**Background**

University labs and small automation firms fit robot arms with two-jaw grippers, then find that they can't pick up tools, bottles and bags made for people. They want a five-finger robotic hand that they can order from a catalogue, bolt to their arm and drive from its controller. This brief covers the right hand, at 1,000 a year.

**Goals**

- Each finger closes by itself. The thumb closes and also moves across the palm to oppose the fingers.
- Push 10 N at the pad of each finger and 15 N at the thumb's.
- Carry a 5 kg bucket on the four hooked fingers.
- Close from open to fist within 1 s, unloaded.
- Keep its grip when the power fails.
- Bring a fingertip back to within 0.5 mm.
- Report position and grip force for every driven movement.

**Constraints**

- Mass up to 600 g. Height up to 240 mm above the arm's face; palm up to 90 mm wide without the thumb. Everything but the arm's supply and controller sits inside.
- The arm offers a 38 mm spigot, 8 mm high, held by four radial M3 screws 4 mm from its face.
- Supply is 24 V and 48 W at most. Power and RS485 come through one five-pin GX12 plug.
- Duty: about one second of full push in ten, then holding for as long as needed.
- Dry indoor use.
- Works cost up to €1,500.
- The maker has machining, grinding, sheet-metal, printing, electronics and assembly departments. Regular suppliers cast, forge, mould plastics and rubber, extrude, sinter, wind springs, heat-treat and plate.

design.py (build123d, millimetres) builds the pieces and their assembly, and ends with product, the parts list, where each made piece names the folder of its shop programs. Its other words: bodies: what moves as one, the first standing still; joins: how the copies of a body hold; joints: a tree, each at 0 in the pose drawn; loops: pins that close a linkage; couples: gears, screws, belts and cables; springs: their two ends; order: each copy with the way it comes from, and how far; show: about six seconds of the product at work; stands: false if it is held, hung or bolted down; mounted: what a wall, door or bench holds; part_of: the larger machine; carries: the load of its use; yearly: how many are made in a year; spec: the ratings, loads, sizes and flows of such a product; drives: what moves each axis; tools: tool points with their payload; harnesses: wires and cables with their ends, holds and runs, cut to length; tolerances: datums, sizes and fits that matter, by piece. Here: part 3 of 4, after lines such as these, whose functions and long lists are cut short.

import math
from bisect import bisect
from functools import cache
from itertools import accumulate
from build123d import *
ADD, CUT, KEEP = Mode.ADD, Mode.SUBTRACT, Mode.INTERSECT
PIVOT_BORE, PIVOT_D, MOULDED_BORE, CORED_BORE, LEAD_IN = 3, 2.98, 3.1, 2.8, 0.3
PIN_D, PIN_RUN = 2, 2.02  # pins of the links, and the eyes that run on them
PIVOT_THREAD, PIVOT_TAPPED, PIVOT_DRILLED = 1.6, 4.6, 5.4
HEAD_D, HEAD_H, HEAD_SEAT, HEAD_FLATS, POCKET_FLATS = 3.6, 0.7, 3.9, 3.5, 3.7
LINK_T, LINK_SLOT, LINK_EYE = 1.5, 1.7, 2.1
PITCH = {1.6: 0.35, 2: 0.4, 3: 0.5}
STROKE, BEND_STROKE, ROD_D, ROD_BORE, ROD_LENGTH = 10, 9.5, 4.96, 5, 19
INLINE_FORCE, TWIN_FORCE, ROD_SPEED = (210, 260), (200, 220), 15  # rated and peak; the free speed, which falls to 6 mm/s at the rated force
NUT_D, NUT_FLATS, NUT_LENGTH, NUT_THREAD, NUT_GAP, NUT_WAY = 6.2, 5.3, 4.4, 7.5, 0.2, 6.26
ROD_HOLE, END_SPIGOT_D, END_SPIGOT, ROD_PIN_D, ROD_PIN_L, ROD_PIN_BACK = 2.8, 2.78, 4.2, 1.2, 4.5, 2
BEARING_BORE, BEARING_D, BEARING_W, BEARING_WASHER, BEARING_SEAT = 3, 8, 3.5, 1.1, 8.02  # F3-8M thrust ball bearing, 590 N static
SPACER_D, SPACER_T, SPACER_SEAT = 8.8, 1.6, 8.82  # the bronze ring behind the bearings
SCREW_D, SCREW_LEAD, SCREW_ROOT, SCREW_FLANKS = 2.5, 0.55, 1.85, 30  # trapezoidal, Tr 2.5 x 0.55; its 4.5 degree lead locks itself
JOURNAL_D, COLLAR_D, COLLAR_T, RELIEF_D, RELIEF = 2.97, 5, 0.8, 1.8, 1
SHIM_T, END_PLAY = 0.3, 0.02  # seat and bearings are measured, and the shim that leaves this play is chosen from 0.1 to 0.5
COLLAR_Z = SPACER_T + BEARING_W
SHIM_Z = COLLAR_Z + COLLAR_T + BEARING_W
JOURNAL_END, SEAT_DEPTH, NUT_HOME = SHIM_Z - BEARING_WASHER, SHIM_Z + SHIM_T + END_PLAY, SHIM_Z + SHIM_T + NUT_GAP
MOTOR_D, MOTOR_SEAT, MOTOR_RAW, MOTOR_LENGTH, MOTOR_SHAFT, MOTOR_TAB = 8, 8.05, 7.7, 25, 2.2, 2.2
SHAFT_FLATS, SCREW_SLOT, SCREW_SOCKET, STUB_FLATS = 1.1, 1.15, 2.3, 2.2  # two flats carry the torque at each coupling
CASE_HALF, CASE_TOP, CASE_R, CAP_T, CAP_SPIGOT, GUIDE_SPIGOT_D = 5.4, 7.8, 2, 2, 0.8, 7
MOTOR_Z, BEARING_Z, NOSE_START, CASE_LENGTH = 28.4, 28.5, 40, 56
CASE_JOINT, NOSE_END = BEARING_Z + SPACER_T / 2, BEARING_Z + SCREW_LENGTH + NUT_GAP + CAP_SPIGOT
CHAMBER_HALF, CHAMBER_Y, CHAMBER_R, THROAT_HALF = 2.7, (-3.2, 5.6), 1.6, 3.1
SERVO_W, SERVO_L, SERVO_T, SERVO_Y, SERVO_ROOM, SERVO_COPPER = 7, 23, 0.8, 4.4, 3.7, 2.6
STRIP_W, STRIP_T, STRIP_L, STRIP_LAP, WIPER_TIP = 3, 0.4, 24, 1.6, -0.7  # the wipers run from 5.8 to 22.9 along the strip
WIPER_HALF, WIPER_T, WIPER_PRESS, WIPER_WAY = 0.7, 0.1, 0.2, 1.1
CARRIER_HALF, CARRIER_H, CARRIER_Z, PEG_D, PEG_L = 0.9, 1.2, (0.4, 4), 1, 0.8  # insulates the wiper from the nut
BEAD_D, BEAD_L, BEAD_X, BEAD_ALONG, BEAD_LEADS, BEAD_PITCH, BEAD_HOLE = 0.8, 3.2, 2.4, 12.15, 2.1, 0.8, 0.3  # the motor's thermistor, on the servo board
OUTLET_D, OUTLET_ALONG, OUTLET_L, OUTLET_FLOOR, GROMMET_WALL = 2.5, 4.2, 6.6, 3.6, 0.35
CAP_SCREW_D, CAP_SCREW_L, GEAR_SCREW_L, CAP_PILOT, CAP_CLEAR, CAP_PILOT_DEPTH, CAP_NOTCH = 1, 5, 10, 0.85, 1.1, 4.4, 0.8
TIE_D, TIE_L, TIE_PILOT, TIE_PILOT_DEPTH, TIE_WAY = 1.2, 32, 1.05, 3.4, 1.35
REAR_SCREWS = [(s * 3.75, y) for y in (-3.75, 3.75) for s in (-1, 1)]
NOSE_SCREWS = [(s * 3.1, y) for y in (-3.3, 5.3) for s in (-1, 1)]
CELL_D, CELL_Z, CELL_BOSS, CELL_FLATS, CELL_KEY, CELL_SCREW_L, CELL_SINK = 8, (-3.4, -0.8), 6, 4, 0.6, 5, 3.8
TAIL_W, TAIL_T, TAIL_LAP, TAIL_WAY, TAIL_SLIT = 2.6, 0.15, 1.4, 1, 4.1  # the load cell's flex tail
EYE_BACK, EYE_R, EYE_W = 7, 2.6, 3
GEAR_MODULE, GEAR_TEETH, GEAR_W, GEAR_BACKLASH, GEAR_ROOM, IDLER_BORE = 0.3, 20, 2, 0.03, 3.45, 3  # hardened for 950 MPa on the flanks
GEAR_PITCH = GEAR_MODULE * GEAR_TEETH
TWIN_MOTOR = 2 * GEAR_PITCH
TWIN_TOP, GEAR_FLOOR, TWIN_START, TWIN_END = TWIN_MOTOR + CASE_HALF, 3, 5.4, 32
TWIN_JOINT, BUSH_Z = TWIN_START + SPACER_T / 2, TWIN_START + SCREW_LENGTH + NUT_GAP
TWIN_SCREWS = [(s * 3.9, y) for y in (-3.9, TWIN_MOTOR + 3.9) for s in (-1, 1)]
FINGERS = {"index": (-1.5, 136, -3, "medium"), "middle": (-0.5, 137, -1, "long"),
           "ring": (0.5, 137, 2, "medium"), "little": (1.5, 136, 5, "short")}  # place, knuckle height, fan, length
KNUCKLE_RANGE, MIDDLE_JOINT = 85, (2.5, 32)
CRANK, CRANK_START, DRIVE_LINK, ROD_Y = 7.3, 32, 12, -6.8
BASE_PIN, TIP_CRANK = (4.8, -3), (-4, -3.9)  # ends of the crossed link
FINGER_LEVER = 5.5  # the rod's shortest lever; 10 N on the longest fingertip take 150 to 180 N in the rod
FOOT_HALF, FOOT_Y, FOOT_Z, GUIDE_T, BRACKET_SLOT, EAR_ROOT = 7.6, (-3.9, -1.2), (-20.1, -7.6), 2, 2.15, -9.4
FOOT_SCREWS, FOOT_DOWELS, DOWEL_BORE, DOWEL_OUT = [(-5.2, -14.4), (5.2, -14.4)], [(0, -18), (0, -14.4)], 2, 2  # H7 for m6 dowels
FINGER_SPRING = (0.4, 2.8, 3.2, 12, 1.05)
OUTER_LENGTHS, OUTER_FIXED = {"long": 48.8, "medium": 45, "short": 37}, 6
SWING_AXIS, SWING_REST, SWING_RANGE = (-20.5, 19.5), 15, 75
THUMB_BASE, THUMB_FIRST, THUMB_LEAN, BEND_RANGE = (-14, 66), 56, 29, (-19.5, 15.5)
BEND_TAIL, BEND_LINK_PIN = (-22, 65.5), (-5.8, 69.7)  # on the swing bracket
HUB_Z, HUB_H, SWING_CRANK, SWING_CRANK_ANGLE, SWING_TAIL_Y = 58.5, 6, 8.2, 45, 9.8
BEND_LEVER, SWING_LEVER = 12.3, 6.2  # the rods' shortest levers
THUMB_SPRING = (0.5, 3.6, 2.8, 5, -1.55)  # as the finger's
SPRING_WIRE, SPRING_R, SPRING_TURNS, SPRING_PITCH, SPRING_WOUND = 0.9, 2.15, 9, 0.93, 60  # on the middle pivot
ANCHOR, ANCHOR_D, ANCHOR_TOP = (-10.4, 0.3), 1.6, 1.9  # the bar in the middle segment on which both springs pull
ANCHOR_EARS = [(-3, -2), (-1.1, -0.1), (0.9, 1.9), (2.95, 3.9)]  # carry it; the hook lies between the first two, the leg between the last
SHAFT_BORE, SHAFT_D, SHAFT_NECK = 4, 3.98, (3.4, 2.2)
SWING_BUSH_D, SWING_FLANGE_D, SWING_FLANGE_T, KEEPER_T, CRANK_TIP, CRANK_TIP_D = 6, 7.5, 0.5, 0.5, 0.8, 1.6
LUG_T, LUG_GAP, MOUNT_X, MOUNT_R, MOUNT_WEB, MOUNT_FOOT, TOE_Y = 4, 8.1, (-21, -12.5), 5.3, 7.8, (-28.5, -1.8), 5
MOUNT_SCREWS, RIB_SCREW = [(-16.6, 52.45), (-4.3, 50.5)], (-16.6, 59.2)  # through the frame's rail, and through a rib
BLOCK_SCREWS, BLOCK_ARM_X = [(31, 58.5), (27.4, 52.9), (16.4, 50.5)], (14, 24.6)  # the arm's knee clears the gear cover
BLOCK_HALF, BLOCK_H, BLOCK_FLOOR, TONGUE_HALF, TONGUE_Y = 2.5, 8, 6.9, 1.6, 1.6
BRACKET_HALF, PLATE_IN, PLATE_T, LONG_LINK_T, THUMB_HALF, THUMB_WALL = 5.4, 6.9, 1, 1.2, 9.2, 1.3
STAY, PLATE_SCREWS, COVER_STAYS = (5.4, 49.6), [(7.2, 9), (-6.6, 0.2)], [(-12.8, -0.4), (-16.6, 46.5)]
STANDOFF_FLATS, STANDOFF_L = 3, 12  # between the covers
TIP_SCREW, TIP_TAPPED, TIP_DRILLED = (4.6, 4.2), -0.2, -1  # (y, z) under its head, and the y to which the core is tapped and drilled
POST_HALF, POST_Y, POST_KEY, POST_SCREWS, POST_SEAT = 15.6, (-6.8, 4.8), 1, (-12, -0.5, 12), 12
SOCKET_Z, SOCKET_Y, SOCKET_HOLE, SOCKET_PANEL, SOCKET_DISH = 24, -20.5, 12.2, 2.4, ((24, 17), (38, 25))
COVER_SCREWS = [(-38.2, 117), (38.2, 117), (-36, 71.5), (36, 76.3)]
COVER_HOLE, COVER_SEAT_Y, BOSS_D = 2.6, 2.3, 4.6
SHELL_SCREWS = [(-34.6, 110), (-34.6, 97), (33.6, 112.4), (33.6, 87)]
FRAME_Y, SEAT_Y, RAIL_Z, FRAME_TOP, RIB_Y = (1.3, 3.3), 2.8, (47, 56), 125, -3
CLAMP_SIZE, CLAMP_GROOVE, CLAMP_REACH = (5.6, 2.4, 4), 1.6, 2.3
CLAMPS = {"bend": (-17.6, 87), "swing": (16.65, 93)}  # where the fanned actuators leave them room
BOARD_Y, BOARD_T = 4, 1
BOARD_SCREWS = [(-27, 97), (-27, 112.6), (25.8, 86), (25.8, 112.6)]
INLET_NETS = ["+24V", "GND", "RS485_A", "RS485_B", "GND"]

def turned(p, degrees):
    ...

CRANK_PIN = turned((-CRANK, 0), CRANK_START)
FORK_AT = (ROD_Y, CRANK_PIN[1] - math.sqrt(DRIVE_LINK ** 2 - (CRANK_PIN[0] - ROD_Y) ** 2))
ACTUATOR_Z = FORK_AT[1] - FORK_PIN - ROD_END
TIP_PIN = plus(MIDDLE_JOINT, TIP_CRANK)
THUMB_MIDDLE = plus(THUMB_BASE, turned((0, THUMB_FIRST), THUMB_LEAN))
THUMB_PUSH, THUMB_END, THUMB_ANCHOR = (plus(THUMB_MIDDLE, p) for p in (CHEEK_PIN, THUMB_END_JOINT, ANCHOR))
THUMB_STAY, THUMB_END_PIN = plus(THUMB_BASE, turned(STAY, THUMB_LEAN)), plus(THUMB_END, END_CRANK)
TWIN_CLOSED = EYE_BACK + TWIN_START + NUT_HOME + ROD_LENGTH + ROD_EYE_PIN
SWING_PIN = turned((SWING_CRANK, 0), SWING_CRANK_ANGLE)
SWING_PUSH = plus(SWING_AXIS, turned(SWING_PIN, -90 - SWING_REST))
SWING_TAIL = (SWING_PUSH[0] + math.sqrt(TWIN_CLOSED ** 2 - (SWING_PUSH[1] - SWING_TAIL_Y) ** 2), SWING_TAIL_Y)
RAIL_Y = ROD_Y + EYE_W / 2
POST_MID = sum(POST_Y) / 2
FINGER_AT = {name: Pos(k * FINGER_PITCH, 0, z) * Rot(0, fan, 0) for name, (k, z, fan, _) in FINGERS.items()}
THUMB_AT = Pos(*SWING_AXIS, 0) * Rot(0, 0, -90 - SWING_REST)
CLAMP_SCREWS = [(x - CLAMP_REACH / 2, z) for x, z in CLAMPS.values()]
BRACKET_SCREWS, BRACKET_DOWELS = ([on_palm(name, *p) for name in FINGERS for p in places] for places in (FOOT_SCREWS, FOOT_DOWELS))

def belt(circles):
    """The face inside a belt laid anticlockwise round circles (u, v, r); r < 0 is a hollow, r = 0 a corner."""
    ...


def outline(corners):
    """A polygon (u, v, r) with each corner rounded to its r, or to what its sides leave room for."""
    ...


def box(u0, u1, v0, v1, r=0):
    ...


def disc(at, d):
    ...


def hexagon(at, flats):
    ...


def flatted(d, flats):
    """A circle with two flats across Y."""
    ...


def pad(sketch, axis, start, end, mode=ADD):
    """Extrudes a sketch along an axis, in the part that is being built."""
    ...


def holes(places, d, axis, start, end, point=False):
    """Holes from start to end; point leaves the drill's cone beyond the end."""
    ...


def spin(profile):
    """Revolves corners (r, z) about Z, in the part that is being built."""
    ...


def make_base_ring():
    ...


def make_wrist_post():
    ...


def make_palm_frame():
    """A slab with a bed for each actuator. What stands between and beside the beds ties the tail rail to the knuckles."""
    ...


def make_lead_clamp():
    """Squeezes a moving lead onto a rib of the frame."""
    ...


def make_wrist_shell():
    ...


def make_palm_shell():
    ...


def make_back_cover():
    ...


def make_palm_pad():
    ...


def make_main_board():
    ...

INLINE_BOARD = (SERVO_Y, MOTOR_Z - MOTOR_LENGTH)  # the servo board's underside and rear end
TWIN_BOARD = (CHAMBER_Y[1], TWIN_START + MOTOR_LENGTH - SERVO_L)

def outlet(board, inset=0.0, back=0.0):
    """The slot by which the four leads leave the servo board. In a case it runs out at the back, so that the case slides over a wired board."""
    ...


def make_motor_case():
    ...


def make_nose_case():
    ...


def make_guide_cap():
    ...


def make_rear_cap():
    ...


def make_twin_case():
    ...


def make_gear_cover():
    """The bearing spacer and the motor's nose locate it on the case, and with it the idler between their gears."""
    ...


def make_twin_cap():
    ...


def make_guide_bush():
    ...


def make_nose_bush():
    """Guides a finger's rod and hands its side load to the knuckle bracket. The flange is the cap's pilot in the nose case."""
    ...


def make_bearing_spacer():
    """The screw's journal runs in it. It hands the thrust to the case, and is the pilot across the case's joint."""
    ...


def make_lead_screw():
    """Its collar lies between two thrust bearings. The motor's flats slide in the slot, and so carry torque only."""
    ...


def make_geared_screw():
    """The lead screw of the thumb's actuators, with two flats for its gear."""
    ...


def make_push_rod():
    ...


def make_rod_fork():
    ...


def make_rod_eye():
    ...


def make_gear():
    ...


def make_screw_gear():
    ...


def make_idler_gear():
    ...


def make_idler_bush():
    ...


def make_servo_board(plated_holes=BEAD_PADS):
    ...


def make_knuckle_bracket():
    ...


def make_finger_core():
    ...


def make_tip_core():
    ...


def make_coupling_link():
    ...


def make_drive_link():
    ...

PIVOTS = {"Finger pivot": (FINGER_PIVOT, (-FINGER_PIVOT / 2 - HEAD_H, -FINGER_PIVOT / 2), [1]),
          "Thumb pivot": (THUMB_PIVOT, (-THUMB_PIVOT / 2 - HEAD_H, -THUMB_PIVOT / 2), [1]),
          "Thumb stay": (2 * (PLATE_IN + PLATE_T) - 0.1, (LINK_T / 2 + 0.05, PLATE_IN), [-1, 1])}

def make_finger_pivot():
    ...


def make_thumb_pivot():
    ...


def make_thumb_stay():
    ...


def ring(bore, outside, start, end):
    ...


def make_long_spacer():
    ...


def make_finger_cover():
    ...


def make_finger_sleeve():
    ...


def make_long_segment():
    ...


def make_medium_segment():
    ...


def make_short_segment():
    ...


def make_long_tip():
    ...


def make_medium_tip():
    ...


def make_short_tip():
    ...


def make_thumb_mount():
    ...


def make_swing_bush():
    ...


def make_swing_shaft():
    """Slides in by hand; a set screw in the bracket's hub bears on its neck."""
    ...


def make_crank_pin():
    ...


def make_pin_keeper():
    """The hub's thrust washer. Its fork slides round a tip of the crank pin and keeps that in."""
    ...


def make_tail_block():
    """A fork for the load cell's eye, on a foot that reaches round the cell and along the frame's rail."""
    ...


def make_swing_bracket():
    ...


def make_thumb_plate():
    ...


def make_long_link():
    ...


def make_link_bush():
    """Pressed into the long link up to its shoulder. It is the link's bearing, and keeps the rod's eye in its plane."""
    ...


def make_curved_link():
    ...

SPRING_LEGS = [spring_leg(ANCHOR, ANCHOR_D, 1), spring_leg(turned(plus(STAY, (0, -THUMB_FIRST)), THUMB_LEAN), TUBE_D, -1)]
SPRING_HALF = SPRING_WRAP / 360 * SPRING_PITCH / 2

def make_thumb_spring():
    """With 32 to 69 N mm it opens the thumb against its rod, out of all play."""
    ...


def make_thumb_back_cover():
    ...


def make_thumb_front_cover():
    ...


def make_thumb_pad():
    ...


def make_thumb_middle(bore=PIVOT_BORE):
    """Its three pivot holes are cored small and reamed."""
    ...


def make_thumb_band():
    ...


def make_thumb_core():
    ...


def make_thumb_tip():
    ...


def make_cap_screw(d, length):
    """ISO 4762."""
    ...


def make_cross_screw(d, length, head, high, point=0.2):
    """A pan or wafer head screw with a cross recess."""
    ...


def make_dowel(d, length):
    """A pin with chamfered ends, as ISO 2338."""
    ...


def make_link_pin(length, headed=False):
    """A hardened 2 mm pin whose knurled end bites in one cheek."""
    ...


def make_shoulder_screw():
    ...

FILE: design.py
def make_set_screw():
    """ISO 4026 M2 x 4."""
    with BuildPart() as part:
        spin([(0, -4), (0.75, -4), (1, -3.75), (1, 0), (0, 0)])
        pad(hexagon((0, 0), 0.9), "Z", -1.2, 0, CUT)
    return part.part


def make_cell_screw():
    """ISO 7046 M2; the top of the head lies on z = 0."""
    with BuildPart() as part:
        spin([(0, -CELL_SCREW_L), (0.75, -CELL_SCREW_L), (1, 0.25 - CELL_SCREW_L), (1, 1 - CELL_SINK / 2), (CELL_SINK / 2, 0), (0, 0)])
        with BuildSketch():
            Rectangle(1.9, 0.45)
            Rectangle(0.45, 1.9)
        extrude(amount=-0.7, mode=CUT)
    return part.part


def make_standoff():
    with BuildPart() as part:
        pad(hexagon((0, 0), STANDOFF_FLATS), "Z", -STANDOFF_L / 2, STANDOFF_L / 2)
        holes([(0, 0)], PIVOT_THREAD, "Z", -STANDOFF_L / 2, STANDOFF_L / 2)
    return part.part


def make_extension_spring(sizes, length, pins, hook=False):
    """The eyes lie round pins at z = 0 and z = length; the first may be an open hook."""
    wire, outside, start, leg, _ = sizes
    with BuildPart() as part:
        add(ring(outside - 2 * wire, outside, start, length - leg))
        for z, d, coil, s, play in ((0, pins[0], start, -1, 0.5 if hook else 0.1), (length, pins[1], length - leg, 1, 0.1)):
            pad(box(wire / 2 - outside / 2, wire / 2, coil - wire / 2, coil + wire / 2), "X", -wire / 2, wire / 2)
            pad(box(-wire / 2, wire / 2, *sorted((coil, z))), "X", -wire / 2, wire / 2)
            pad(disc((0, z - s * play / 2), d + play + 2 * wire), "X", -wire / 2, wire / 2)
            holes([(0, z - s * play / 2)], d + play, "X", -wire, wire)
        if hook:
            pad(box(-outside, -wire / 2, 0, pins[0]), "X", -wire, wire, CUT)
    return part.part


def make_gear_motor():
    """Coreless motor with planetary head; the front face lies at z = 0, and two solder tabs stand out behind."""
    r = MOTOR_D / 2
    with BuildPart() as part:
        spin([(0, -MOTOR_LENGTH), (r, -MOTOR_LENGTH), (r, -9.2), (r - 0.2, -9), (r, -8.8), (r, 0), (2.8, 0), (2.8, -0.3), (1.04, -0.3), (1.04, -3.05), (0, -3.05)])
        for x in (-MOTOR_TAB, MOTOR_TAB):
            pad(box(x - 0.4, x + 0.4, 2, 6.4), "Z", -MOTOR_LENGTH - 0.2, -MOTOR_LENGTH)
    return part.part


def make_motor_shaft():
    with BuildPart() as part:
        pad(disc((0, 0), PIN_D), "Z", -3, -0.1)
        pad(flatted(PIN_D, SHAFT_FLATS), "Z", -0.1, MOTOR_SHAFT)
        chamfer(part.faces().sort_by(Axis.Z)[-1].edges(), LEAD_IN)
    return part.part


def make_load_cell(axis, eye, board):
    """Button load cell with a mounting eye, a tapped boss with two flats, and a flex tail that ends on the servo board's pads."""
    (back, front), half = CELL_Z, TAIL_W / 2
    y, z = board[0] + SERVO_T, board[1]
    with BuildPart() as part:
        pad(disc((0, 0), CELL_D), "Z", back, front)
        pad(flatted(CELL_BOSS, CELL_FLATS - 0.03), "Z", front, CELL_KEY)
        holes([(0, 0)], 2, "Z", CELL_KEY, back + 0.5)
        pad(belt([(0, -EYE_BACK, EYE_R), (2, back, 0), (-2, back, 0)]), axis, -EYE_W / 2, EYE_W / 2)
        holes([(0, -EYE_BACK)], eye, axis, -EYE_W, EYE_W)
        pad(box(-half, half, 3, y + TAIL_T), "Z", back + 0.6, back + 0.6 + TAIL_T)
        if board == INLINE_BOARD:
            pad(box(-half, half, back + 0.6, z + TAIL_LAP), "Y", y, y + TAIL_T)
        else:  # round the gear cover's flank, and in by the outlet
            inner, outer = TAIL_SLIT + 0.1, CASE_HALF - 0.1
            pad(outline([(-half, back + 0.6, 0), (outer, back + 0.6, 1), (outer, z, 0.5), (half, z, 0), (half, z + TAIL_LAP, 0), (-half, z + TAIL_LAP, 0),
                         (-half, z - 1.1, 1), (inner, z - 1.1, 0), (inner, back + 1.7, 0), (-half, back + 1.7, 0)]), "Y", y, y + TAIL_T)
    return part.part


def make_board_pad():
    """Carries a finger actuator's servo board on its motor, insulated."""
    with BuildPart() as part:
        pad(box(-2, 2, 3, SERVO_Y), "Z", 2, SERVO_L - 3)
        holes([(0, 0)], MOTOR_D, "Z", 0, SERVO_L)
    return part.part


def make_thermistor():
    """A glass bead that is bonded to the motor's can; its two leads stand in the servo board. Drawn about the motor's axis."""
    y = math.sqrt((MOTOR_D + BEAD_D) ** 2 / 4 - BEAD_X ** 2)
    with BuildPart() as part:
        pad(disc((-BEAD_X, y), BEAD_D), "Z", -BEAD_L / 2, BEAD_L / 2)
        for s in (-1, 1):
            pad(disc((-BEAD_LEADS, s * BEAD_PITCH / 2), 0.15), "Y", y, y + 2.6)
    return part.part


def make_lead_grommet():
    """Lines the outlet of an actuator's case; drawn from the servo board's rear end."""
    with BuildPart() as part:
        pad(outlet((0, 0)), "X", OUTLET_FLOOR, CASE_HALF)
        pad(outlet((0, 0), GROMMET_WALL), "X", OUTLET_FLOOR, CASE_HALF, CUT)
    return part.part


def make_position_strip():
    with BuildPart() as part:
        pad(box(-STRIP_W / 2, STRIP_W / 2, CHAMBER_Y[1] - STRIP_T, CHAMBER_Y[1]), "Z", 0, STRIP_L)
    return part.part


def make_wiper_carrier():
    low = NUT_FLATS / 2
    with BuildPart() as part:
        pad(box(-CARRIER_HALF, CARRIER_HALF, *CARRIER_Z), "Y", low, low + CARRIER_H)
        pad(disc((0, sum(CARRIER_Z) / 2), PEG_D - 0.05), "Y", low - PEG_L + 0.1, low)
    return part.part


def make_wiper():
    """A leaf on top of the carrier, drawn into the strip by its preload."""
    low, high = NUT_FLATS / 2 + CARRIER_H, CHAMBER_Y[1] - STRIP_T + WIPER_PRESS - WIPER_T
    line = [(low, CARRIER_Z[1] - 0.2), (low, sum(CARRIER_Z) / 2), (high, WIPER_TIP), (high - 0.6, WIPER_TIP - 0.9)]
    with BuildPart() as part:
        pad(Face(Wire.make_polygon(line + [(y + WIPER_T, z) for y, z in line[::-1]])), "X", -WIPER_HALF, WIPER_HALF)
    return part.part


SOCKET_PINS = [turned((2.7, 0), 54 + 72 * k) for k in range(5)]  # GX12-5; the flange lies on z = 0, the plug comes from +z
SOCKET_CUPS = -7.5


def make_socket_shell():
    turns = [(r, 2.4 + k + z) for k in range(4) for r, z in ((6, 0), (5.45, 0.4), (6, 0.8))]  # the thread for the plug's ring, as grooves
    with BuildPart() as part:
        spin([(4.8, -5.5), (6, -5.5), (6, 0), (7.5, 0), (7.5, 1.2), (7.2, 1.5), (6, 1.5), *turns, (6, 6.6), (5.6, 7), (4.8, 7)])
        pad(box(-0.8, 0.8, -5, -4.1), "Z", 2.2, 7)  # the key
    return part.part


def make_socket_insert():
    with BuildPart() as part:
        pad(disc((0, 0), 9.6), "Z", -5.5, 2.2)
        holes(SOCKET_PINS, 1, "Z", -6, 3)
    return part.part


def make_socket_pins():
    with BuildPart() as part:
        for at in SOCKET_PINS:
            pad(disc(at, 1), "Z", SOCKET_CUPS, 6)
    return part.part


def make_socket_nut():
    with BuildPart() as part:
        with BuildSketch():
            RegularPolygon(7, 6, major_radius=False)
            Circle(6, mode=CUT)
        extrude(amount=2)
    return part.part


# ---- Copies: where each one stands, what carries it and how it goes in
PLACES, BODIES = {}, {"palm": []}
JOINS, JOINTS, LOOPS, COUPLES, DRIVES, TOOLS, SPRINGS = [], [], [], [], [], [], []
ALONG_X, FROM_BACK, FLIPPED = Rot(0, 90, 0), Rot(90, 0, 0), Rot(180, 0, 0)
PANEL_AT = Pos(0, SOCKET_Y, SOCKET_Z) * FROM_BACK
PX, NX, PY, NY, PZ, NZ = (1, 0, 0), (-1, 0, 0), (0, 1, 0), (0, -1, 0), (0, 0, 1), (0, 0, -1)


def place(piece, body, location):
    PLACES.setdefault(piece, []).append(location)
    name = f"{piece}-{len(PLACES[piece])}"
    BODIES.setdefault(body, []).append(name)
    return name


def point(frame, *p):
    return [round(v, 4) for v in (frame * Pos(*p)).position]


def way(frame, v):
    return [round(v, 6) for v in (frame * Pos(*v)).position - frame.position]


def put(copies, frame=Location(), side=None, travel=30):
    step = {"put": [copies] if isinstance(copies, str) else copies}
    return step | {"from": way(frame, side), "travel": travel} if side else step


def aimed(a, b):
    """The frame at (y, z) = a whose Z points to b."""
    return Pos(0, *a) * Rot(math.degrees(math.atan2(a[0] - b[0], b[1] - a[1])), 0, 0)


def flat(x):
    """Stands a flat piece in the YZ plane."""
    return Plane.YZ.offset(x).location


def board_at(y, z):
    return Plane((0, y, z), x_dir=NX, z_dir=PY).location


def hinge(name, on, moves, frame, at, limits=None, axis=NX):
    JOINTS.append({"name": name, "type": "hinge", "on": on, "moves": moves, "at": point(frame, 0, *at), "axis": way(frame, axis)}
                  | ({"range": list(limits)} if limits else {}))


def loop(a, b, frame, at):
    LOOPS.append({"between": [a, b], "at": point(frame, 0, *at), "axis": way(frame, PX)})


def link_pin(length, into, body, frame, at, head=None):
    """A link pin pressed in along X; gives its step. One that stands out, with its head at x = head, goes in knurl first."""
    where = Pos(-length / 2, *at) * ALONG_X if head is None else Pos(head + length, *at) * ALONG_X * FLIPPED
    pin = place(f"{'Link' if head is None else 'Headed'} pin 2x{length}", body, frame * where)
    JOINS.append([pin, into, "press"])
    return put(pin, frame, NX, 20)


def side_screws(body, frame, at, floor, sides, piece="Pivot screw"):
    return [put(place(piece, body, frame * Pos(s * floor, *at) * Rot(0, 90 * s, 0)), frame, (s, 0, 0), 10) for s in sides]


def pivot_set(piece, body, frame, at):
    return [put(place(piece, body, frame * Pos(0, *at) * flat(0)), frame, NX, 25), *side_screws(body, frame, at, PIVOTS[piece][0] / 2, [1])]


def hooked(piece, sizes, frame, start, end):
    """An extension spring between two pins, each given as (body, place)."""
    spring = place(piece, start[0], frame * Pos(sizes[-1], 0, 0) * aimed(start[1], end[1]))
    SPRINGS.append({"copy": spring, **{word: [body, point(frame, sizes[-1], *at)] for word, (body, at) in (("from", start), ("to", end))}})
    return spring

def geared(force, lever, stroke, degrees):
    """What an actuator gives at its joint: the torque on its shortest lever, and the mean free speed."""
    rated, peak = (round(newtons * lever / 1000, 2) for newtons in force)
    return {"rated": rated, "peak": peak, "speed": round(ROD_SPEED * degrees / stroke)}


def spindle(name, body, frame, out, screw, end, turn=0):
    """Lead screw, thrust bearings, rod and wiper of one actuator, from the spacer's rear face on, with the rod `out` along its stroke."""
    nut = frame * Pos(0, 0, NUT_HOME + out)
    tip = nut * Pos(0, 0, ROD_LENGTH) * Rot(0, 0, turn)
    screw, spacer = place(screw, f"{name} screw", frame), place("Bearing spacer", body, frame)
    push, pull = ([place("Screw bearing inner", f"{name} screw", frame * at), place("Screw bearing outer", body, frame * at)]
                  for at in (Pos(0, 0, COLLAR_Z) * FLIPPED, Pos(0, 0, COLLAR_Z + COLLAR_T)))
    shim = place("Bearing shim", body, frame * Pos(0, 0, SHIM_Z))
    rod, carrier, wiper, end = (place(p, f"{name} rod", at) for p, at in (("Push rod", nut), ("Wiper carrier", nut), ("Wiper", nut), (end, tip)))
    pin = place("Rod pin", f"{name} rod", tip * Pos(-ROD_PIN_L / 2, 0, -ROD_PIN_BACK) * ALONG_X)
    JOINS.extend([[carrier, rod, "glue"], [pin, rod, "press"], [pin, end, "press"]])
    hinge(f"{name} screw", body, f"{name} screw", frame, (0, SPACER_T / 2), axis=PZ)
    JOINTS.append({"name": f"{name} stroke", "type": "slide", "on": body, "moves": f"{name} rod", "at": point(nut, 0, 0, 0),
                   "axis": way(frame, PZ), "range": [-out - 0.1, STROKE - out + 0.1]})
    COUPLES.append({"follows": f"{name} screw", "drive": f"{name} stroke", "ratio": -360 / SCREW_LEAD, "between": [screw, rod]})
    return screw, [put(screw), put(push, frame, NZ, 12), put(spacer, frame, NZ, 10), put(pull, frame, PZ), put(shim, frame, PZ),
                   {"group": f"{name} rod", "steps": [put(rod), put(end, frame, PZ, 10), put(pin, tip, NX, 10), put([carrier, wiper], frame, PY, 10)]},
                   put(f"@{name} rod", frame, PZ)]


def electronics(body, frame, case, motor, cell, board, strip_z, can=Location()):
    servo, strip = place("Servo board", body, frame * board_at(*board)), place("Position strip", body, frame * Pos(0, 0, strip_z))
    grommet, bead = place("Lead grommet", body, frame * Pos(0, *board)), place("Thermistor", body, frame * Pos(0, 0, board[1] + BEAD_ALONG) * can)
    JOINS.extend([*[[part, servo, "solder"] for part in (strip, motor, cell, bead)], [bead, motor, "glue"], [grommet, case, "glue"], [motor, case, "glue"]])
    return servo, strip, grommet, bead


def cap_screws(body, frame, places, z, side, piece="Cap screw"):
    return put([place(piece, body, frame * Pos(x, y, z) * (FLIPPED if side == NZ else Location())) for x, y in places], frame, side, 40)


def inline_actuator(name, frame):
    """Load cell, motor, strip and lead are soldered to the board in the open. The cases then slide over them, and four screws tie all together."""
    _, spindle_steps = spindle(name, "palm", frame * Pos(0, 0, BEARING_Z), 0, "Lead screw", "Rod fork")
    motor, shaft = place("Gear motor", "palm", frame * Pos(0, 0, MOTOR_Z)), place("Motor shaft", f"{name} screw", frame * Pos(0, 0, MOTOR_Z))
    case, nose, cap, rear, cell = (place(p, "palm", frame) for p in ("Motor case", "Nose case", "Guide cap", "Rear cap", "Load cell"))
    servo, strip, grommet, bead = electronics("palm", frame, case, motor, cell, INLINE_BOARD, INLINE_BOARD[1] + SERVO_L - STRIP_LAP)
    cushion, bush = place("Board pad", "palm", frame * Pos(0, 0, INLINE_BOARD[1])), place("Nose bush", "palm", frame * Pos(0, 0, NOSE_END))
    JOINS.extend([[cushion, motor, "glue"], [servo, cushion, "glue"], [bush, cap, "press"]])
    steps = [put(rear), put(cell, frame, NZ, 15), cap_screws("palm", frame, [(0, 0)], CAP_T + CAP_SPIGOT, PZ, "Cell screw"),
             {"group": f"{name} servo", "steps": [put([motor, shaft]), *[put(part, frame, PY, 10) for part in (cushion, bead, servo, strip)]]},
             put(f"@{name} servo", frame, NY, 15), put(case, frame, PZ, 50), put(grommet, frame, PX, 10),
             {"group": f"{name} spindle", "steps": spindle_steps}, put(f"@{name} spindle", frame, PZ), put(nose, frame, PZ, 45),
             cap_screws("palm", frame, REAR_SCREWS, 0, NZ, "Tie screw"),
             {"group": f"{name} guide", "steps": [put(cap), put(bush, frame, NZ, 10)]}, put(f"@{name} guide", frame, PZ, 20),
             cap_screws("palm", frame, NOSE_SCREWS, CASE_LENGTH - CAP_NOTCH, PZ)]
    return {"motor": [motor, shaft], "servo": servo, "case": case, "frame": frame, "steps": steps}


def twin_actuator(name, frame, out):
    """It is built up on the gear cover and soldered in the open; then the case slides over it."""
    body, gear_z = f"{name} case", TWIN_START - MOTOR_SHAFT
    screw, spindle_steps = spindle(name, body, frame * Pos(0, 0, TWIN_START), out, "Geared screw", "Rod eye", -90 * (name == "swing"))
    at = frame * Pos(0, TWIN_MOTOR, TWIN_START) * FLIPPED
    motor, shaft = place("Gear motor", body, at), place("Motor shaft", f"{name} pinion", at)
    case, cover, cell = (place(p, body, frame) for p in ("Twin case", "Gear cover", f"{name.capitalize()} load cell"))
    cap, bush = place("Twin cap", body, frame * Pos(0, 0, TWIN_END)), place("Guide bush", body, frame * Pos(0, 0, BUSH_Z))
    servo, strip, grommet, bead = electronics(body, frame, case, motor, cell, TWIN_BOARD, TWIN_BOARD[1] + SERVO_L - STRIP_L, Pos(0, TWIN_MOTOR) * FLIPPED)
    wheel, pinion = place("Screw gear", f"{name} screw", frame * Pos(0, 0, gear_z)), place("Gear", f"{name} pinion", frame * Pos(0, TWIN_MOTOR, gear_z))
    idler = place("Idler gear", f"{name} idler", frame * Pos(0, GEAR_PITCH, gear_z) * Rot(0, 0, 180 / GEAR_TEETH))
    idler_pin = place("Link pin 2x5", body, frame * Pos(0, GEAR_PITCH, 0.4))
    liner = place("Idler bush", f"{name} idler", frame * Pos(0, GEAR_PITCH, gear_z))
    JOINS.append([liner, idler, "press"])
    JOINS.extend([[bush, case, "press"], [servo, case, "glue"], [pinion, shaft, "glue"], [wheel, screw, "glue"], [idler_pin, cover, "press"]])
    hinge(f"{name} idler", body, f"{name} idler", frame, (GEAR_PITCH, gear_z + 1), axis=PZ)
    hinge(f"{name} pinion", body, f"{name} pinion", frame, (TWIN_MOTOR, TWIN_START + 1), axis=PZ)
    COUPLES.extend([{"follows": f"{name} idler", "drive": f"{name} screw", "ratio": -1, "between": [idler, wheel]},
                    {"follows": f"{name} pinion", "drive": f"{name} idler", "ratio": -1, "between": [pinion, idler]}])
    steps = [put(cover), put(idler_pin, frame, PZ, 10),
             {"group": f"{name} idler", "steps": [put(idler), put(liner, frame, NZ, 10)]}, put(f"@{name} idler", frame, PZ, 10),
             put(cell, frame, PX, 15), cap_screws(body, frame, [(0, 0)], GEAR_FLOOR, PZ, "Cell screw"),
             {"group": f"{name} servo", "steps": [put([motor, shaft]), put(pinion, frame, NZ, 10), *[put(part, frame, NY, 10) for part in (bead, servo, strip)]]},
             put(f"@{name} servo", frame, PZ, 40),
             {"group": f"{name} spindle", "steps": spindle_steps + [put(wheel, frame, NZ, 10)]}, put(f"@{name} spindle", frame, PZ, 40),
             {"group": f"{name} housing", "steps": [put(case), put(bush, frame, PZ, 15)]}, put(f"@{name} housing", frame, PZ, 50),
             cap_screws(body, frame, TWIN_SCREWS, 0, NZ, "Gear cover screw"), put(cap, frame, PZ, 25),
             cap_screws(body, frame, TWIN_SCREWS, TWIN_END + CAP_T, PZ), put(grommet, frame, PX, 10)]
    return {"motor": [motor, shaft], "servo": servo, "case": case, "frame": frame, "steps": steps}


def finger(name):
    """Places one finger with its actuator; gives the steps that build it aside and screw it to the frame."""
    f, size = FINGER_AT[name], FINGERS[name][3].capitalize()
    first, outer, joint = f"{name} first", f"{name} outer", f * Pos(0, *MIDDLE_JOINT)
    drive = ACTUATORS[name] = inline_actuator(name, f * Pos(0, ROD_Y, ACTUATOR_Z))
    bracket, fork = place("Knuckle bracket", "palm", f), f"Rod fork-{len(PLACES['Rod fork'])}"
    core, cover, sleeve = (place(p, first, f) for p in ("Finger core", "Finger cover", "Finger sleeve"))
    tang, segment, tip = (place(p, outer, joint) for p in ("Tip core", f"{size} segment", f"{size} tip"))
    coupler = place("Coupling link", f"{name} coupler", f * aimed(BASE_PIN, TIP_PIN) * flat(-LINK_T / 2))
    pusher = place("Drive link", f"{name} link", f * aimed(FORK_AT, CRANK_PIN) * flat(-LINK_T / 2))
    spring = hooked("Finger spring", FINGER_SPRING, f, (first, CRANK_PIN), (outer, TIP_PIN))  # opens with 7 N mm or more, out of all play
    JOINS.extend([[sleeve, cover, "glue"], [segment, tang, "glue"], [tip, segment, "glue"]])
    hinge(name, "palm", first, f, (0, 0), (0, KNUCKLE_RANGE))
    hinge(f"{name} middle", first, outer, f, MIDDLE_JOINT, (0, 88.1))
    hinge(f"{name} coupler", "palm", f"{name} coupler", f, BASE_PIN, (0, 87.5))
    hinge(f"{name} link", f"{name} rod", f"{name} link", f, FORK_AT, (-5.3, 8.7))
    loop(f"{name} coupler", outer, f, TIP_PIN)
    loop(f"{name} link", first, f, CRANK_PIN)
    DRIVES.append({"joint": name, "by": drive["motor"], **geared(INLINE_FORCE, FINGER_LEVER, STROKE, KNUCKLE_RANGE)})
    TOOLS.append({"on": tip, "at": point(joint, 0, 9, OUTER_LENGTHS[size.lower()] - 9), "payload_kg": 1})
    feet = [place("Screw M2x6", "palm", f * Pos(x, FOOT_Y[0], z) * FROM_BACK) for x, z in FOOT_SCREWS]
    tail = place("Shoulder screw", "palm", f * Pos(0, ROD_Y - EYE_W / 2, ACTUATOR_Z - EYE_BACK) * FROM_BACK)
    steps = [put(tang), put(coupler, f, NZ, 15), put(spring, f, NY, 15), link_pin(5, tang, outer, f, TIP_PIN),
             {"put": [core], "path": [way(f, (0, -2.5, -20)), way(f, (0, 0, -30))]},
             put(bracket, f, NZ, 20), link_pin(5, bracket, "palm", f, BASE_PIN), put(pusher, f, NY, 15), link_pin(8, core, first, f, CRANK_PIN),
             {"group": f"{name} cover", "steps": [put(cover), put(sleeve, f, PZ, 45)]}, put(f"@{name} cover", f, PZ, 60),
             *pivot_set("Finger pivot", first, f, (0, 0)), *pivot_set("Finger pivot", first, f, MIDDLE_JOINT),
             put(segment, f, PZ, 25), put(tip, f, PZ, 45),
             {"group": f"{name} actuator", "steps": drive["steps"]}, put(f"@{name} actuator", f, NZ, 20), link_pin(5, fork, f"{name} rod", f, FORK_AT)]
    return [{"group": f"{name} finger", "steps": steps}, {"put": [f"@{name} finger"], "path": [[0, -DOWEL_OUT - 0.3, 0], [0, -40, 8]]},
            put(feet + [tail], side=NY)]


def thumb():
    """Places the thumb on its swing bracket; gives the steps that build it aside."""
    t, first, middle, end = THUMB_AT, "thumb first", "thumb middle", "thumb end"
    f, m, e = t * aimed(THUMB_BASE, THUMB_MIDDLE), t * Pos(0, *THUMB_MIDDLE), t * Pos(0, *THUMB_END)
    drive = ACTUATORS["bend"] = twin_actuator("bend", t * aimed(BEND_TAIL, THUMB_PUSH) * Pos(0, 0, EYE_BACK), math.dist(BEND_TAIL, THUMB_PUSH) - TWIN_CLOSED)
    bracket = place("Swing bracket", "thumb bracket", t)
    plates = [place("Thumb plate", first, f * flat(x)) for x in (PLATE_IN, -PLATE_IN - PLATE_T)]
    covers = [place(p, first, f) for p in ("Thumb back cover", "Thumb front cover")]
    stay, stays = place("Thumb stay", first, f * Pos(0, *STAY) * flat(0)), [place("Standoff", first, f * Pos(0, *at) * ALONG_X) for at in COVER_STAYS]
    stay_spacer = place("Long spacer", first, f * Pos(-PLATE_IN, *STAY) * ALONG_X)
    coils = m * Pos((ANCHOR_EARS[2][1] + ANCHOR_EARS[3][0]) / 2 - SPRING_HALF, 0, 0)
    end_spring, spring = hooked("Thumb end spring", THUMB_SPRING, t, (middle, THUMB_ANCHOR), (end, THUMB_END_PIN)), place("Thumb spring", first, coils)
    tips = [point(coils, side * SPRING_HALF, *turned((SPRING_R, -side * length), angle)) for side, (angle, length) in zip((1, -1), SPRING_LEGS)]
    SPRINGS.append({"copy": spring, "from": [first, tips[1]], "to": [middle, tips[0]]})
    cheeks, band, core, tip = place("Thumb middle", middle, m), place("Thumb band", middle, m), place("Thumb core", end, e), place("Thumb tip", end, e)
    long = place("Long link", "thumb long link", t * aimed(BEND_LINK_PIN, THUMB_PUSH) * flat(0.1 - PLATE_IN))
    bush = place("Link bush", "thumb long link", t * Pos(0.1 - PLATE_IN, *THUMB_PUSH) * ALONG_X)
    curved = place("Curved link", "thumb curved link", t * aimed(THUMB_STAY, THUMB_END_PIN) * flat(-LINK_T / 2))
    saddle = place("Thumb pad", first, f)
    JOINS.extend([[band, cheeks, "glue"], [tip, core, "glue"], [saddle, covers[1], "glue"], [bush, long, "press"]])
    hinge("thumb swing", "palm", "thumb bracket", t, (0, HUB_Z), (0, SWING_RANGE), NZ)
    hinge("thumb bend", "thumb bracket", first, t, THUMB_BASE, BEND_RANGE)
    hinge("thumb middle", first, middle, t, THUMB_MIDDLE, (-22.1, 22.3))
    hinge("thumb end", middle, end, t, THUMB_END, (-10.7, 17.3))
    hinge("thumb long link", "thumb bracket", "thumb long link", t, BEND_LINK_PIN, (-18.4, 16.3))
    hinge("thumb curved link", first, "thumb curved link", t, THUMB_STAY, (-15.1, 17.2))
    hinge("bend tail", "thumb bracket", "bend case", t, BEND_TAIL, (-20.9, 16.8))
    loop("thumb long link", middle, t, THUMB_PUSH)
    loop("bend rod", middle, t, THUMB_PUSH)
    loop("thumb curved link", end, t, THUMB_END_PIN)
    DRIVES.append({"joint": "thumb bend", "by": drive["motor"], **geared(TWIN_FORCE, BEND_LEVER, BEND_STROKE, BEND_RANGE[1] - BEND_RANGE[0])})
    TOOLS.append({"on": tip, "at": point(e, 0, 9, 17), "payload_kg": 1.5})
    # Both springs go in slack. Once the middle and end pivots are in, hook and leg are lifted onto the anchor through the segment's open back.
    # The push pivot then finds only the long link and the rod's eye, each held by its other end.
    return [put(bracket), {"group": "bend actuator", "steps": drive["steps"]}, put("@bend actuator", t, NY, 50),
            link_pin(10, bracket, "thumb bracket", t, BEND_TAIL), {"group": "long link", "steps": [put(long), put(bush, t, PX, 10)]},
            put("@long link", t, NX, 10), link_pin(8, bracket, "thumb bracket", t, BEND_LINK_PIN, -PLATE_IN),
            {"group": "thumb head", "steps": [
                put(curved), put(stay, f, PX, 25), put(stay_spacer, f, NX, 10), put(plates[0], f, PX, 10),
                {"put": [spring], "path": [way(t, (0, 1.1, 0.6)), way(t, (-20, 0, 0))]}, put(plates[1], f, NX, 10),
                put(core, t, PZ, 15), put(end_spring, t, NY, 15), link_pin(8, core, end, t, THUMB_END_PIN),
                {"put": [cheeks], "path": [way(t, move) for move in ((0, -2.3, 0.8), (0, -1.7, 1.4), (0, 0, 60))]},
                put(band, t, PZ, 40), *pivot_set("Finger pivot", middle, t, THUMB_END),
                *pivot_set("Thumb pivot", middle, t, THUMB_MIDDLE), put(tip, t, PZ, 30),
                put(place("Pivot screw", end, e * Pos(0, *TIP_SCREW) * Rot(-90, 0, 0)), t, PY, 10)]},
            put("@thumb head", f, PZ, 80), *pivot_set("Thumb pivot", middle, t, THUMB_PUSH),
            put(covers[0], t, PX, 20), *side_screws(first, f, STAY, THUMB_HALF, [1]),
            *[s for at in PLATE_SCREWS for s in side_screws(first, f, at, THUMB_HALF, [1], "Plate screw")], put(stays, t, NX, 25),
            *[s for at in COVER_STAYS for s in side_screws(first, f, at, STANDOFF_L / 2 + 1.2, [1])],
            {"group": "thumb front", "steps": [put(covers[1]), put(saddle, t, NX, 15)]}, put("@thumb front", t, NX, 20),
            *[s for at in COVER_STAYS for s in side_screws(first, f, at, STANDOFF_L / 2 + 1.2, [-1])], *side_screws(first, f, STAY, THUMB_HALF, [-1]),
            *pivot_set("Thumb pivot", first, t, THUMB_BASE)]


def palm():
    """Places the palm, the wrist and the thumb's swing; gives the whole order of assembly."""
    frame, mount, shell, wrist, cover, rubber, post, base = (place(p, "palm", Location()) for p in (
        "Palm frame", "Thumb mount", "Palm shell", "Wrist shell", "Back cover", "Palm pad", "Wrist post", "Base ring"))
    fingers = [step for name in FINGERS for step in finger(name)]
    thumb_steps = thumb()
    heading = Vector(*SWING_PUSH) - Vector(*SWING_TAIL)
    drive = ACTUATORS["swing"] = twin_actuator("swing", Plane((*SWING_TAIL, HUB_Z), x_dir=Vector(PZ).cross(heading), z_dir=heading).location * Pos(0, 0, EYE_BACK), 0)
    hinge("swing tail", "palm", "swing case", Pos(*SWING_TAIL, 0), (0, HUB_Z), (-1, 1.5), PZ)
    LOOPS.append({"between": ["swing rod", "thumb bracket"], "at": [*SWING_PUSH, HUB_Z], "axis": list(PZ)})
    DRIVES.append({"joint": "thumb swing", "by": drive["motor"], **geared(TWIN_FORCE, SWING_LEVER, STROKE, SWING_RANGE)})
    block, tail_pin = place("Tail block", "palm", Location()), place("Link pin 2x8", "palm", Pos(*SWING_TAIL, HUB_Z + BLOCK_H / 2) * FLIPPED)
    hub = THUMB_AT * Pos(0, 0, HUB_Z)
    shaft, crank_pin = place("Swing shaft", "thumb bracket", hub), place("Crank pin", "thumb bracket", hub * Pos(*SWING_PIN, 0))
    keepers = [place("Pin keeper", "thumb bracket", hub * Pos(0, 0, z)) for z in (-HUB_H / 2 - KEEPER_T, HUB_H / 2)]
    grub = place("Set screw", "thumb bracket", hub * Pos(-SHAFT_NECK[0] / 2 - 4, 0, 0) * ALONG_X * FLIPPED)
    bushes = []
    for s, turn in ((1, Location()), (-1, FLIPPED)):
        bush = place("Swing bush", "palm", hub * Pos(0, 0, s * LUG_GAP / 2) * turn)
        JOINS.append([bush, mount, "press"])
        bushes.append({"put": [bush], "path": [[0, 0, -s * (LUG_T + 0.5)], [0, 20, 0]]})
    dowels = [place("Dowel 2x6", "palm", Pos(x, FOOT_Y[1] - DOWEL_OUT + 6, z) * FROM_BACK) for x, z in BRACKET_DOWELS]
    socket = [place(p, "palm", PANEL_AT) for p in ("Socket shell", "Socket insert", "Socket pins")]
    nut, board = place("Socket nut", "palm", PANEL_AT * Pos(0, 0, -SOCKET_PANEL - 2)), place("Main board", "palm", board_at(BOARD_Y, 0))
    JOINS.extend([[socket[1], socket[0], "press"], [socket[2], socket[1], "press"]])
    JOINS.extend([[rubber, shell, "glue"], [wrist, base, "glue"], [tail_pin, block, "press"], *[[dowel, frame, "press"] for dowel in dowels]])

    def screws(piece, places, y, side=NY):
        return put([place(piece, "palm", Pos(x, y, z) * Rot(-90 * side[1], 0, 0)) for x, z in places], side=side)

    return [put(frame), put(dowels, side=NY), {"group": "thumb mount", "steps": [put(mount), *bushes]}, put("@thumb mount", side=PY),
            screws("Screw M2x12", MOUNT_SCREWS, RAIL_Y), screws("Screw M2x10", [RIB_SCREW], RIB_Y),
            {"group": "swing actuator", "steps": drive["steps"] + [put(block, side=PX, travel=15), put(tail_pin, side=PZ, travel=20)]},
            {"put": ["@swing actuator"], "path": [[0, 2, 0], [8, 0, 0], [0, 30, 0]]}, screws("Screw M2x12", BLOCK_SCREWS, RAIL_Y),
            put(board, side=PY), screws("Screw M2x3", BOARD_SCREWS, BOARD_Y + BOARD_T, PY),
            {"group": "palm shell", "steps": [put(shell), put(rubber, side=PY)]}, put("@palm shell", side=PY, travel=60),
            screws("Shell screw", SHELL_SCREWS, RAIL_Y),
            {"group": "wrist shell", "steps": [put(wrist), put(socket, side=NY), {"put": [nut], "path": [[0, 10, 0], [0, 0, -35]]}]},
            put("@wrist shell", side=NZ),
            put(post, side=NZ, travel=50), put(base, side=NZ, travel=20),
            put([place("Screw M3x40", "palm", Pos(x, POST_MID, POST_SEAT) * FLIPPED) for x in POST_SCREWS], side=NZ, travel=60),
            {"group": "thumb", "steps": thumb_steps}, put("@thumb", side=(-0.7, 0.7, 0), travel=50),
            put(keepers[0], hub, NX, 25), {"put": [crank_pin], "path": [[0, 0, 13], [0, 40, 0]]}, put(keepers[1], hub, NX, 25),
            put(shaft, side=PZ, travel=120), put(grub, hub, NX, 15), *fingers,
            put([place("Lead clamp", "palm", Pos(x, RIB_Y, z)) for x, z in CLAMPS.values()], side=NY), screws("Pivot screw", CLAMP_SCREWS, RIB_Y - CLAMP_SIZE[1]),
            put(cover, side=NY), screws("Cover screw", COVER_SCREWS, COVER_SEAT_Y)]


ACTUATORS = {}
ORDER = palm()

# ---- Wiring
LEAD = [("+12V", 28, "red", 1), ("GND", 28, "black", 1), ("CMD", 30, "yellow", 0.01), ("REPLY", 30, "white", 0.01)]
INLET_WIRES = [("red", 2), ("black", 2), ("yellow", 0.05), ("green", 0.05), ("grey", 0.05)]
LEAD_R, TAPE_AT = 0.9, (-2, 24)  # where a finger's lead is taped to its own case


def taped(on, at, along=PZ):
    return {"by": "tape", "on": on, "at": list(at), "along": list(along)}


def lead(name, after, *run, jacket=None):
    """The four wires from an actuator's servo board, by a hold, to its socket: soldered before the case goes on, and plugged in the palm."""
    # Silicone potted round the wires in the grommet is a further hold, which keeps all flexing off the solder
    drive = ACTUATORS[name]
    if name in CLAMPS:
        (x, z), clamp = CLAMPS[name], f"Lead clamp-{1 + list(CLAMPS).index(name)}"
        holds = {"hold": {"by": clamp, "after": clamp, "at": [x + CLAMP_REACH / 2, RIB_Y - CLAMP_GROOVE / 2, z], "along": list(PZ)}}
    else:
        holds = {"hold": taped(drive["case"], point(drive["frame"], CASE_HALF + LEAD_R, *TAPE_AT), way(drive["frame"], PZ)) | {"after": after}}
    return {"name": f"{name.capitalize()} lead", "after": f"@{name} servo", "holds": holds, "runs": [["servo", *run, "plug"]],
            "ends": {"servo": {"board": drive["servo"], "ref": "J1", "out": way(drive["frame"], PX)},
                     "plug": {"board": "Main board-1", "ref": f"J{2 + list(ACTUATORS).index(name)}", "after": after,
                              "keyed": "cut to length, with a numbered sleeve"}},
            "wires": [[f"{net}>{net}_{name.upper()}" if k == 1 else net, f"servo.{k}", f"plug.{k}", f"AWG{gauge} flex {jacket or colour}", amps]
                      for k, (net, gauge, colour, amps) in enumerate(LEAD, 1)]}


def inlet_lead():
    cups = {str(k): point(PANEL_AT, *at, SOCKET_CUPS) for k, at in enumerate(SOCKET_PINS, 1)}
    return {"name": "Inlet lead", "after": "@wrist shell",
            "ends": {"socket": {"on": "Socket pins-1", "by": "solder", "at": point(PANEL_AT, 0, 0, SOCKET_CUPS), "out": [0, 0.6, 0.8], "pins": cups},
                     "plug": {"board": "Main board-1", "ref": "J1", "after": "@little finger"}},
            "holds": {"rail": taped("Palm frame-1", (-0.6, RAIL_Y - 1.3, 51))},
            "runs": [{"via": ["socket", 29, [0, -9.6, 33], "rail", 60, [-0.6, -8, 70], [-0.5, -9, 92], "plug"], "cover": "twisted"}],
            "wires": [[net, f"socket.{k}", f"plug.{k}", f"AWG26 PTFE {colour}", amps] for k, (net, (colour, amps)) in enumerate(zip(INLET_NETS, INLET_WIRES), 1)]}


HARNESSES = [
    lead("index", "@index finger", 21, "hold", 38, [-19, -10, 100], [-18.2, -10, 109]),
    lead("middle", "@middle finger", 22, "hold", 40, [-1.5, -12, 102], [-0.4, -11, 111]),
    lead("ring", "@ring finger", 21, "hold", 38, [15, -10, 100], [16.8, -10, 109]),
    lead("little", "@little finger", 21, "hold", 27, [33, -9.5, 97]),
    lead("swing", "@ring finger", 39, [14.6, -2, 66], [16.6, -4, 74], "hold", 17, [17.6, -7.5, 100]),
    lead("bend", "@thumb", 67, point(THUMB_AT * aimed(THUMB_BASE, THUMB_MIDDLE), 6.8, 3, 14), point(THUMB_AT, 3, -8, 74),
         [-19, 14, 73.5], [-17, 2, 74], "hold", 21, [-18, -7.5, 98], jacket="black"),
    inlet_lead(),
]


def copies(piece, shape):
    return [at * shape for at in PLACES[piece]]


if __name__ == "__main__":
    assembly = Compound(children=[
        *copies("Base ring", make_base_ring()),  # Base ring
        *copies("Wrist post", make_wrist_post()),  # Wrist post
        *copies("Palm frame", make_palm_frame()),  # Palm frame
        *copies("Lead clamp", make_lead_clamp()),  # Lead clamp
        *copies("Wrist shell", make_wrist_shell()),  # Wrist shell
        *copies("Palm shell", make_palm_shell()),  # Palm shell
        *copies("Back cover", make_back_cover()),  # Back cover
        *copies("Palm pad", make_palm_pad()),  # Palm pad
        *copies("Main board", make_main_board()),  # Main board
        *copies("Motor case", make_motor_case()),  # Motor case
        *copies("Nose case", make_nose_case()),  # Nose case
        *copies("Guide cap", make_guide_cap()),  # Guide cap
        *copies("Rear cap", make_rear_cap()),  # Rear cap
        *copies("Twin case", make_twin_case()),  # Twin case
        *copies("Gear cover", make_gear_cover()),  # Gear cover
        *copies("Twin cap", make_twin_cap()),  # Twin cap
        *copies("Guide bush", make_guide_bush()),  # Guide bush
        *copies("Nose bush", make_nose_bush()),  # Nose bush
        *copies("Bearing spacer", make_bearing_spacer()),  # Bearing spacer
        *copies("Lead screw", make_lead_screw()),  # Lead screw
        *copies("Geared screw", make_geared_screw()),  # Geared screw
        *copies("Push rod", make_push_rod()),  # Push rod
        *copies("Rod fork", make_rod_fork()),  # Rod fork
        *copies("Rod eye", make_rod_eye()),  # Rod eye
        *copies("Gear", make_gear()),  # Gear
        *copies("Screw gear", make_screw_gear()),  # Screw gear
        *copies("Idler gear", make_idler_gear()),  # Idler gear
        *copies("Idler bush", make_idler_bush()),  # Idler bush
        *copies("Servo board", make_servo_board()),  # Servo board
        *copies("Knuckle bracket", make_knuckle_bracket()),  # Knuckle bracket
        *copies("Finger core", make_finger_core()),  # Finger core
        *copies("Tip core", make_tip_core()),  # Tip core
        *copies("Coupling link", make_coupling_link()),  # Coupling link
        *copies("Drive link", make_drive_link()),  # Drive link
        *copies("Finger pivot", make_finger_pivot()),  # Finger pivot
        *copies("Finger cover", make_finger_cover()),  # Finger cover
        *copies("Finger sleeve", make_finger_sleeve()),  # Finger sleeve
        *copies("Long segment", make_long_segment()),  # Long segment
        *copies("Medium segment", make_medium_segment()),  # Medium segment
        *copies("Short segment", make_short_segment()),  # Short segment
        *copies("Long tip", make_long_tip()),  # Long tip
        *copies("Medium tip", make_medium_tip()),  # Medium tip
        *copies("Short tip", make_short_tip()),  # Short tip
        *copies("Thumb mount", make_thumb_mount()),  # Thumb mount
        *copies("Swing bush", make_swing_bush()),  # Swing bush
        *copies("Swing shaft", make_swing_shaft()),  # Swing shaft
        *copies("Crank pin", make_crank_pin()),  # Crank pin
        *copies("Pin keeper", make_pin_keeper()),  # Pin keeper
        *copies("Tail block", make_tail_block()),  # Tail block
        *copies("Swing bracket", make_swing_bracket()),  # Swing bracket
        *copies("Thumb plate", make_thumb_plate()),  # Thumb plate
        *copies("Long link", make_long_link()),  # Long link
        *copies("Curved link", make_curved_link()),  # Curved link
        *copies("Thumb pivot", make_thumb_pivot()),  # Thumb pivot
        *copies("Thumb stay", make_thumb_stay()),  # Thumb stay
        *copies("Link bush", make_link_bush()),  # Link bush
        *copies("Long spacer", make_long_spacer()),  # Long spacer
        *copies("Thumb spring", make_thumb_spring()),  # Thumb spring
        *copies("Thumb back cover", make_thumb_back_cover()),  # Thumb back cover
        *copies("Thumb front cover", make_thumb_front_cover()),  # Thumb front cover
        *copies("Thumb pad", make_thumb_pad()),  # Thumb pad
        *copies("Thumb middle", make_thumb_middle()),  # Thumb middle
        *copies("Thumb band", make_thumb_band()),  # Thumb band
        *copies("Thumb core", make_thumb_core()),  # Thumb core
        *copies("Thumb tip", make_thumb_tip()),  # Thumb tip
        *copies("Position strip", make_position_strip()),  # Position strip
        *copies("Wiper", make_wiper()),  # Wiper
        *copies("Wiper carrier", make_wiper_carrier()),  # Wiper carrier
        *copies("Thermistor", make_thermistor()),  # Thermistor
        *copies("Socket shell", make_socket_shell()),  # Socket shell
        *copies("Socket insert", make_socket_insert()),  # Socket insert
        *copies("Socket pins", make_socket_pins()),  # Socket pins
        *copies("Socket nut", make_socket_nut()),  # Socket nut
        *copies("Gear motor", make_gear_motor()),  # Gear motor
        *copies("Motor shaft", make_motor_shaft()),  # Motor shaft
        *copies("Lead grommet", make_lead_grommet()),  # Lead grommet
        *copies("Board pad", make_board_pad()),  # Board pad
        *copies("Load cell", make_load_cell("Y", PIVOT_BORE, INLINE_BOARD)),  # Load cell
        *copies("Swing load cell", make_load_cell("Y", PIN_RUN, TWIN_BOARD)),  # Swing load cell
        *copies("Bend load cell", make_load_cell("X", PIN_RUN, TWIN_BOARD)),  # Bend load cell
        *copies("Screw bearing inner", ring(BEARING_BORE, BEARING_D - 0.2, 0, BEARING_W - BEARING_WASHER)),  # Screw bearing inner
        *copies("Screw bearing outer", ring(BEARING_BORE + 0.2, BEARING_D, BEARING_W - BEARING_WASHER + 0.01, BEARING_W)),  # Screw bearing outer
        *copies("Bearing shim", ring(BEARING_BORE, BEARING_D, 0, SHIM_T)),  # Bearing shim

        *copies("Finger spring", make_extension_spring(FINGER_SPRING, math.dist(CRANK_PIN, TIP_PIN), (PIN_D, PIN_D))),  # Finger spring
        *copies("Thumb end spring", make_extension_spring(THUMB_SPRING, math.dist(THUMB_ANCHOR, THUMB_END_PIN), (ANCHOR_D, PIN_D), hook=True)),  # Thumb end spring
        *copies("Standoff", make_standoff()),  # Standoff
        *copies("Pivot screw", make_cross_screw(PIVOT_THREAD, 4, HEAD_D, HEAD_H)),  # Pivot screw
        *copies("Plate screw", make_cross_screw(PIVOT_THREAD, 3, HEAD_D, HEAD_H)),  # Plate screw
        *copies("Cap screw", make_cross_screw(CAP_SCREW_D, CAP_SCREW_L, 1.7, 0.6)),  # Cap screw
        *copies("Gear cover screw", make_cross_screw(CAP_SCREW_D, GEAR_SCREW_L, 1.7, 0.6)),  # Gear cover screw
        *copies("Tie screw", make_cross_screw(TIE_D, TIE_L, 2.1, 0.7)),  # Tie screw
        *copies("Cell screw", make_cell_screw()),  # Cell screw
        *copies("Cover screw", make_cross_screw(1.4, 4, 2.2, 0.8)),  # Cover screw
        *copies("Shell screw", make_cross_screw(2.2, 13, 4.2, 1.8, 1.7)),  # Shell screw
        *copies("Screw M3x40", make_cap_screw(3, 40)),  # Screw M3x40
        *copies("Screw M2x3", make_cap_screw(2, 3)),  # Screw M2x3
        *copies("Screw M2x6", make_cap_screw(2, 6)),  # Screw M2x6
        *copies("Screw M2x10", make_cap_screw(2, 10)),  # Screw M2x10
        *copies("Screw M2x12", make_cap_screw(2, 12)),  # Screw M2x12
        *copies("Shoulder screw", make_shoulder_screw()),  # Shoulder screw
        *copies("Set screw", make_set_screw()),  # Set screw
        *copies("Rod pin", make_dowel(ROD_PIN_D + 0.03, ROD_PIN_L)),  # Rod pin
        *copies("Link pin 2x5", make_link_pin(5)),  # Link pin 2x5
        *copies("Link pin 2x8", make_link_pin(8)),  # Link pin 2x8
        *copies("Link pin 2x10", make_link_pin(10)),  # Link pin 2x10
        *copies("Headed pin 2x8", make_link_pin(8, headed=True)),  # Headed pin 2x8
        *copies("Dowel 2x6", make_dowel(2, 6)),  # Dowel 2x6
    ])


def thread(d, start, end, male=False, pitch=None):
    return {"male": male, "d": d, "pitch": pitch or PITCH[d], "from": list(start), "to": list(end)}


def made(material, finish, *names):
    return {name: {"folder": name.lower().replace(" ", "_"), "material": material, "finish": finish} for name in names}


def bought(name, material, finish, grams, *threads):
    return {"bought": name, "material": material, "finish": finish, "grams": grams} | ({"threads": list(threads)} if threads else {})


def gesture(seconds, *angles):
    return {"move": dict(zip([*FINGERS, "thumb swing", "thumb bend"], angles)), "seconds": seconds}


def tapped_ends(length, _, ends):
    return [thread(PIVOT_THREAD, (0, 0, s * length / 2), (0, 0, s * (length / 2 - PIVOT_TAPPED))) for s in ends]


WHITE, BLACK, STEEL = "#ececf2 plastic", "black rubber", "stainless steel"
MOTOR = "coreless gear motor 8 x 25, 12 V, 6 ohm, 55 uH, 50000 rpm, steel planetary gearbox 31:1 rated 60 mNm (120 intermittent), shaft with two flats"
BEARING = "thrust ball bearing F3-8M, 3 x 8 x 3.5"
SOCKET = "GX12 aviation connector, front-flange panel socket, 5 pins, 125 V, 3 A"
STRIP = "linear potentiometer element with wiper on an insulating carrier, 10 kohm, 18 mm track"
PIECES = {
    **made("aluminium 6061-T6", "aluminium", "Base ring", "Palm frame", "Nose case", "Guide cap", "Rear cap", "Gear cover", "Twin cap"),
    **made("aluminium 6063-T6", "aluminium", "Wrist post", "Motor case", "Twin case"),
    **made("aluminium 7075-T6", "aluminium", "Knuckle bracket", "Finger core", "Tip core", "Tail block"),
    **made("aluminium 7075-T6", "black anodised aluminium", "Thumb mount", "Swing bracket", "Thumb core"),
    **made("stainless steel 303", STEEL, "Rod fork", "Rod eye"),
    **made("stainless steel 420", STEEL, "Lead screw", "Geared screw", "Gear", "Screw gear", "Idler gear"),
    **made("stainless steel 420", STEEL, "Finger pivot", "Thumb pivot", "Thumb stay", "Swing shaft", "Crank pin"),
    **made("stainless steel 304", STEEL, "Pin keeper", "Coupling link", "Drive link", "Long link", "Curved link"),
    **made("stainless steel 304", "blackened steel", "Thumb plate"), **made("stainless spring steel 301", STEEL, "Thumb spring"),
    **made("phosphor bronze", "nickel", "Push rod"), **made("brass C360", "brass", "Long spacer"),
    **made("phosphor bronze", "bronze", "Guide bush", "Nose bush", "Idler bush", "Bearing spacer", "Swing bush", "Link bush"),
    **made("PC-ABS", WHITE, "Wrist shell", "Palm shell", "Back cover", "Finger cover", "Long segment", "Medium segment", "Short segment"),
    **made("PC-ABS", "#18191b plastic", "Thumb back cover", "Thumb front cover"), **made("PA6-GF30", WHITE, "Thumb middle"),
    **made("rubber NBR", BLACK, "Palm pad", "Finger sleeve", "Long tip", "Medium tip", "Short tip", "Thumb pad", "Thumb band", "Thumb tip"),
    **made("acetal (POM)", "black plastic", "Lead clamp"), **made("FR4", "green plastic", "Main board"), **made("FR4", "blue plastic", "Servo board"),
    "Gear motor": bought(MOTOR, "steel", "steel", 7.5), "Motor shaft": bought(MOTOR, "steel", "steel", 0.13),
    "Lead grommet": bought("silicone sleeve grommet, 4.4 bore, 0.35 wall", "silicone", BLACK, 0.02),
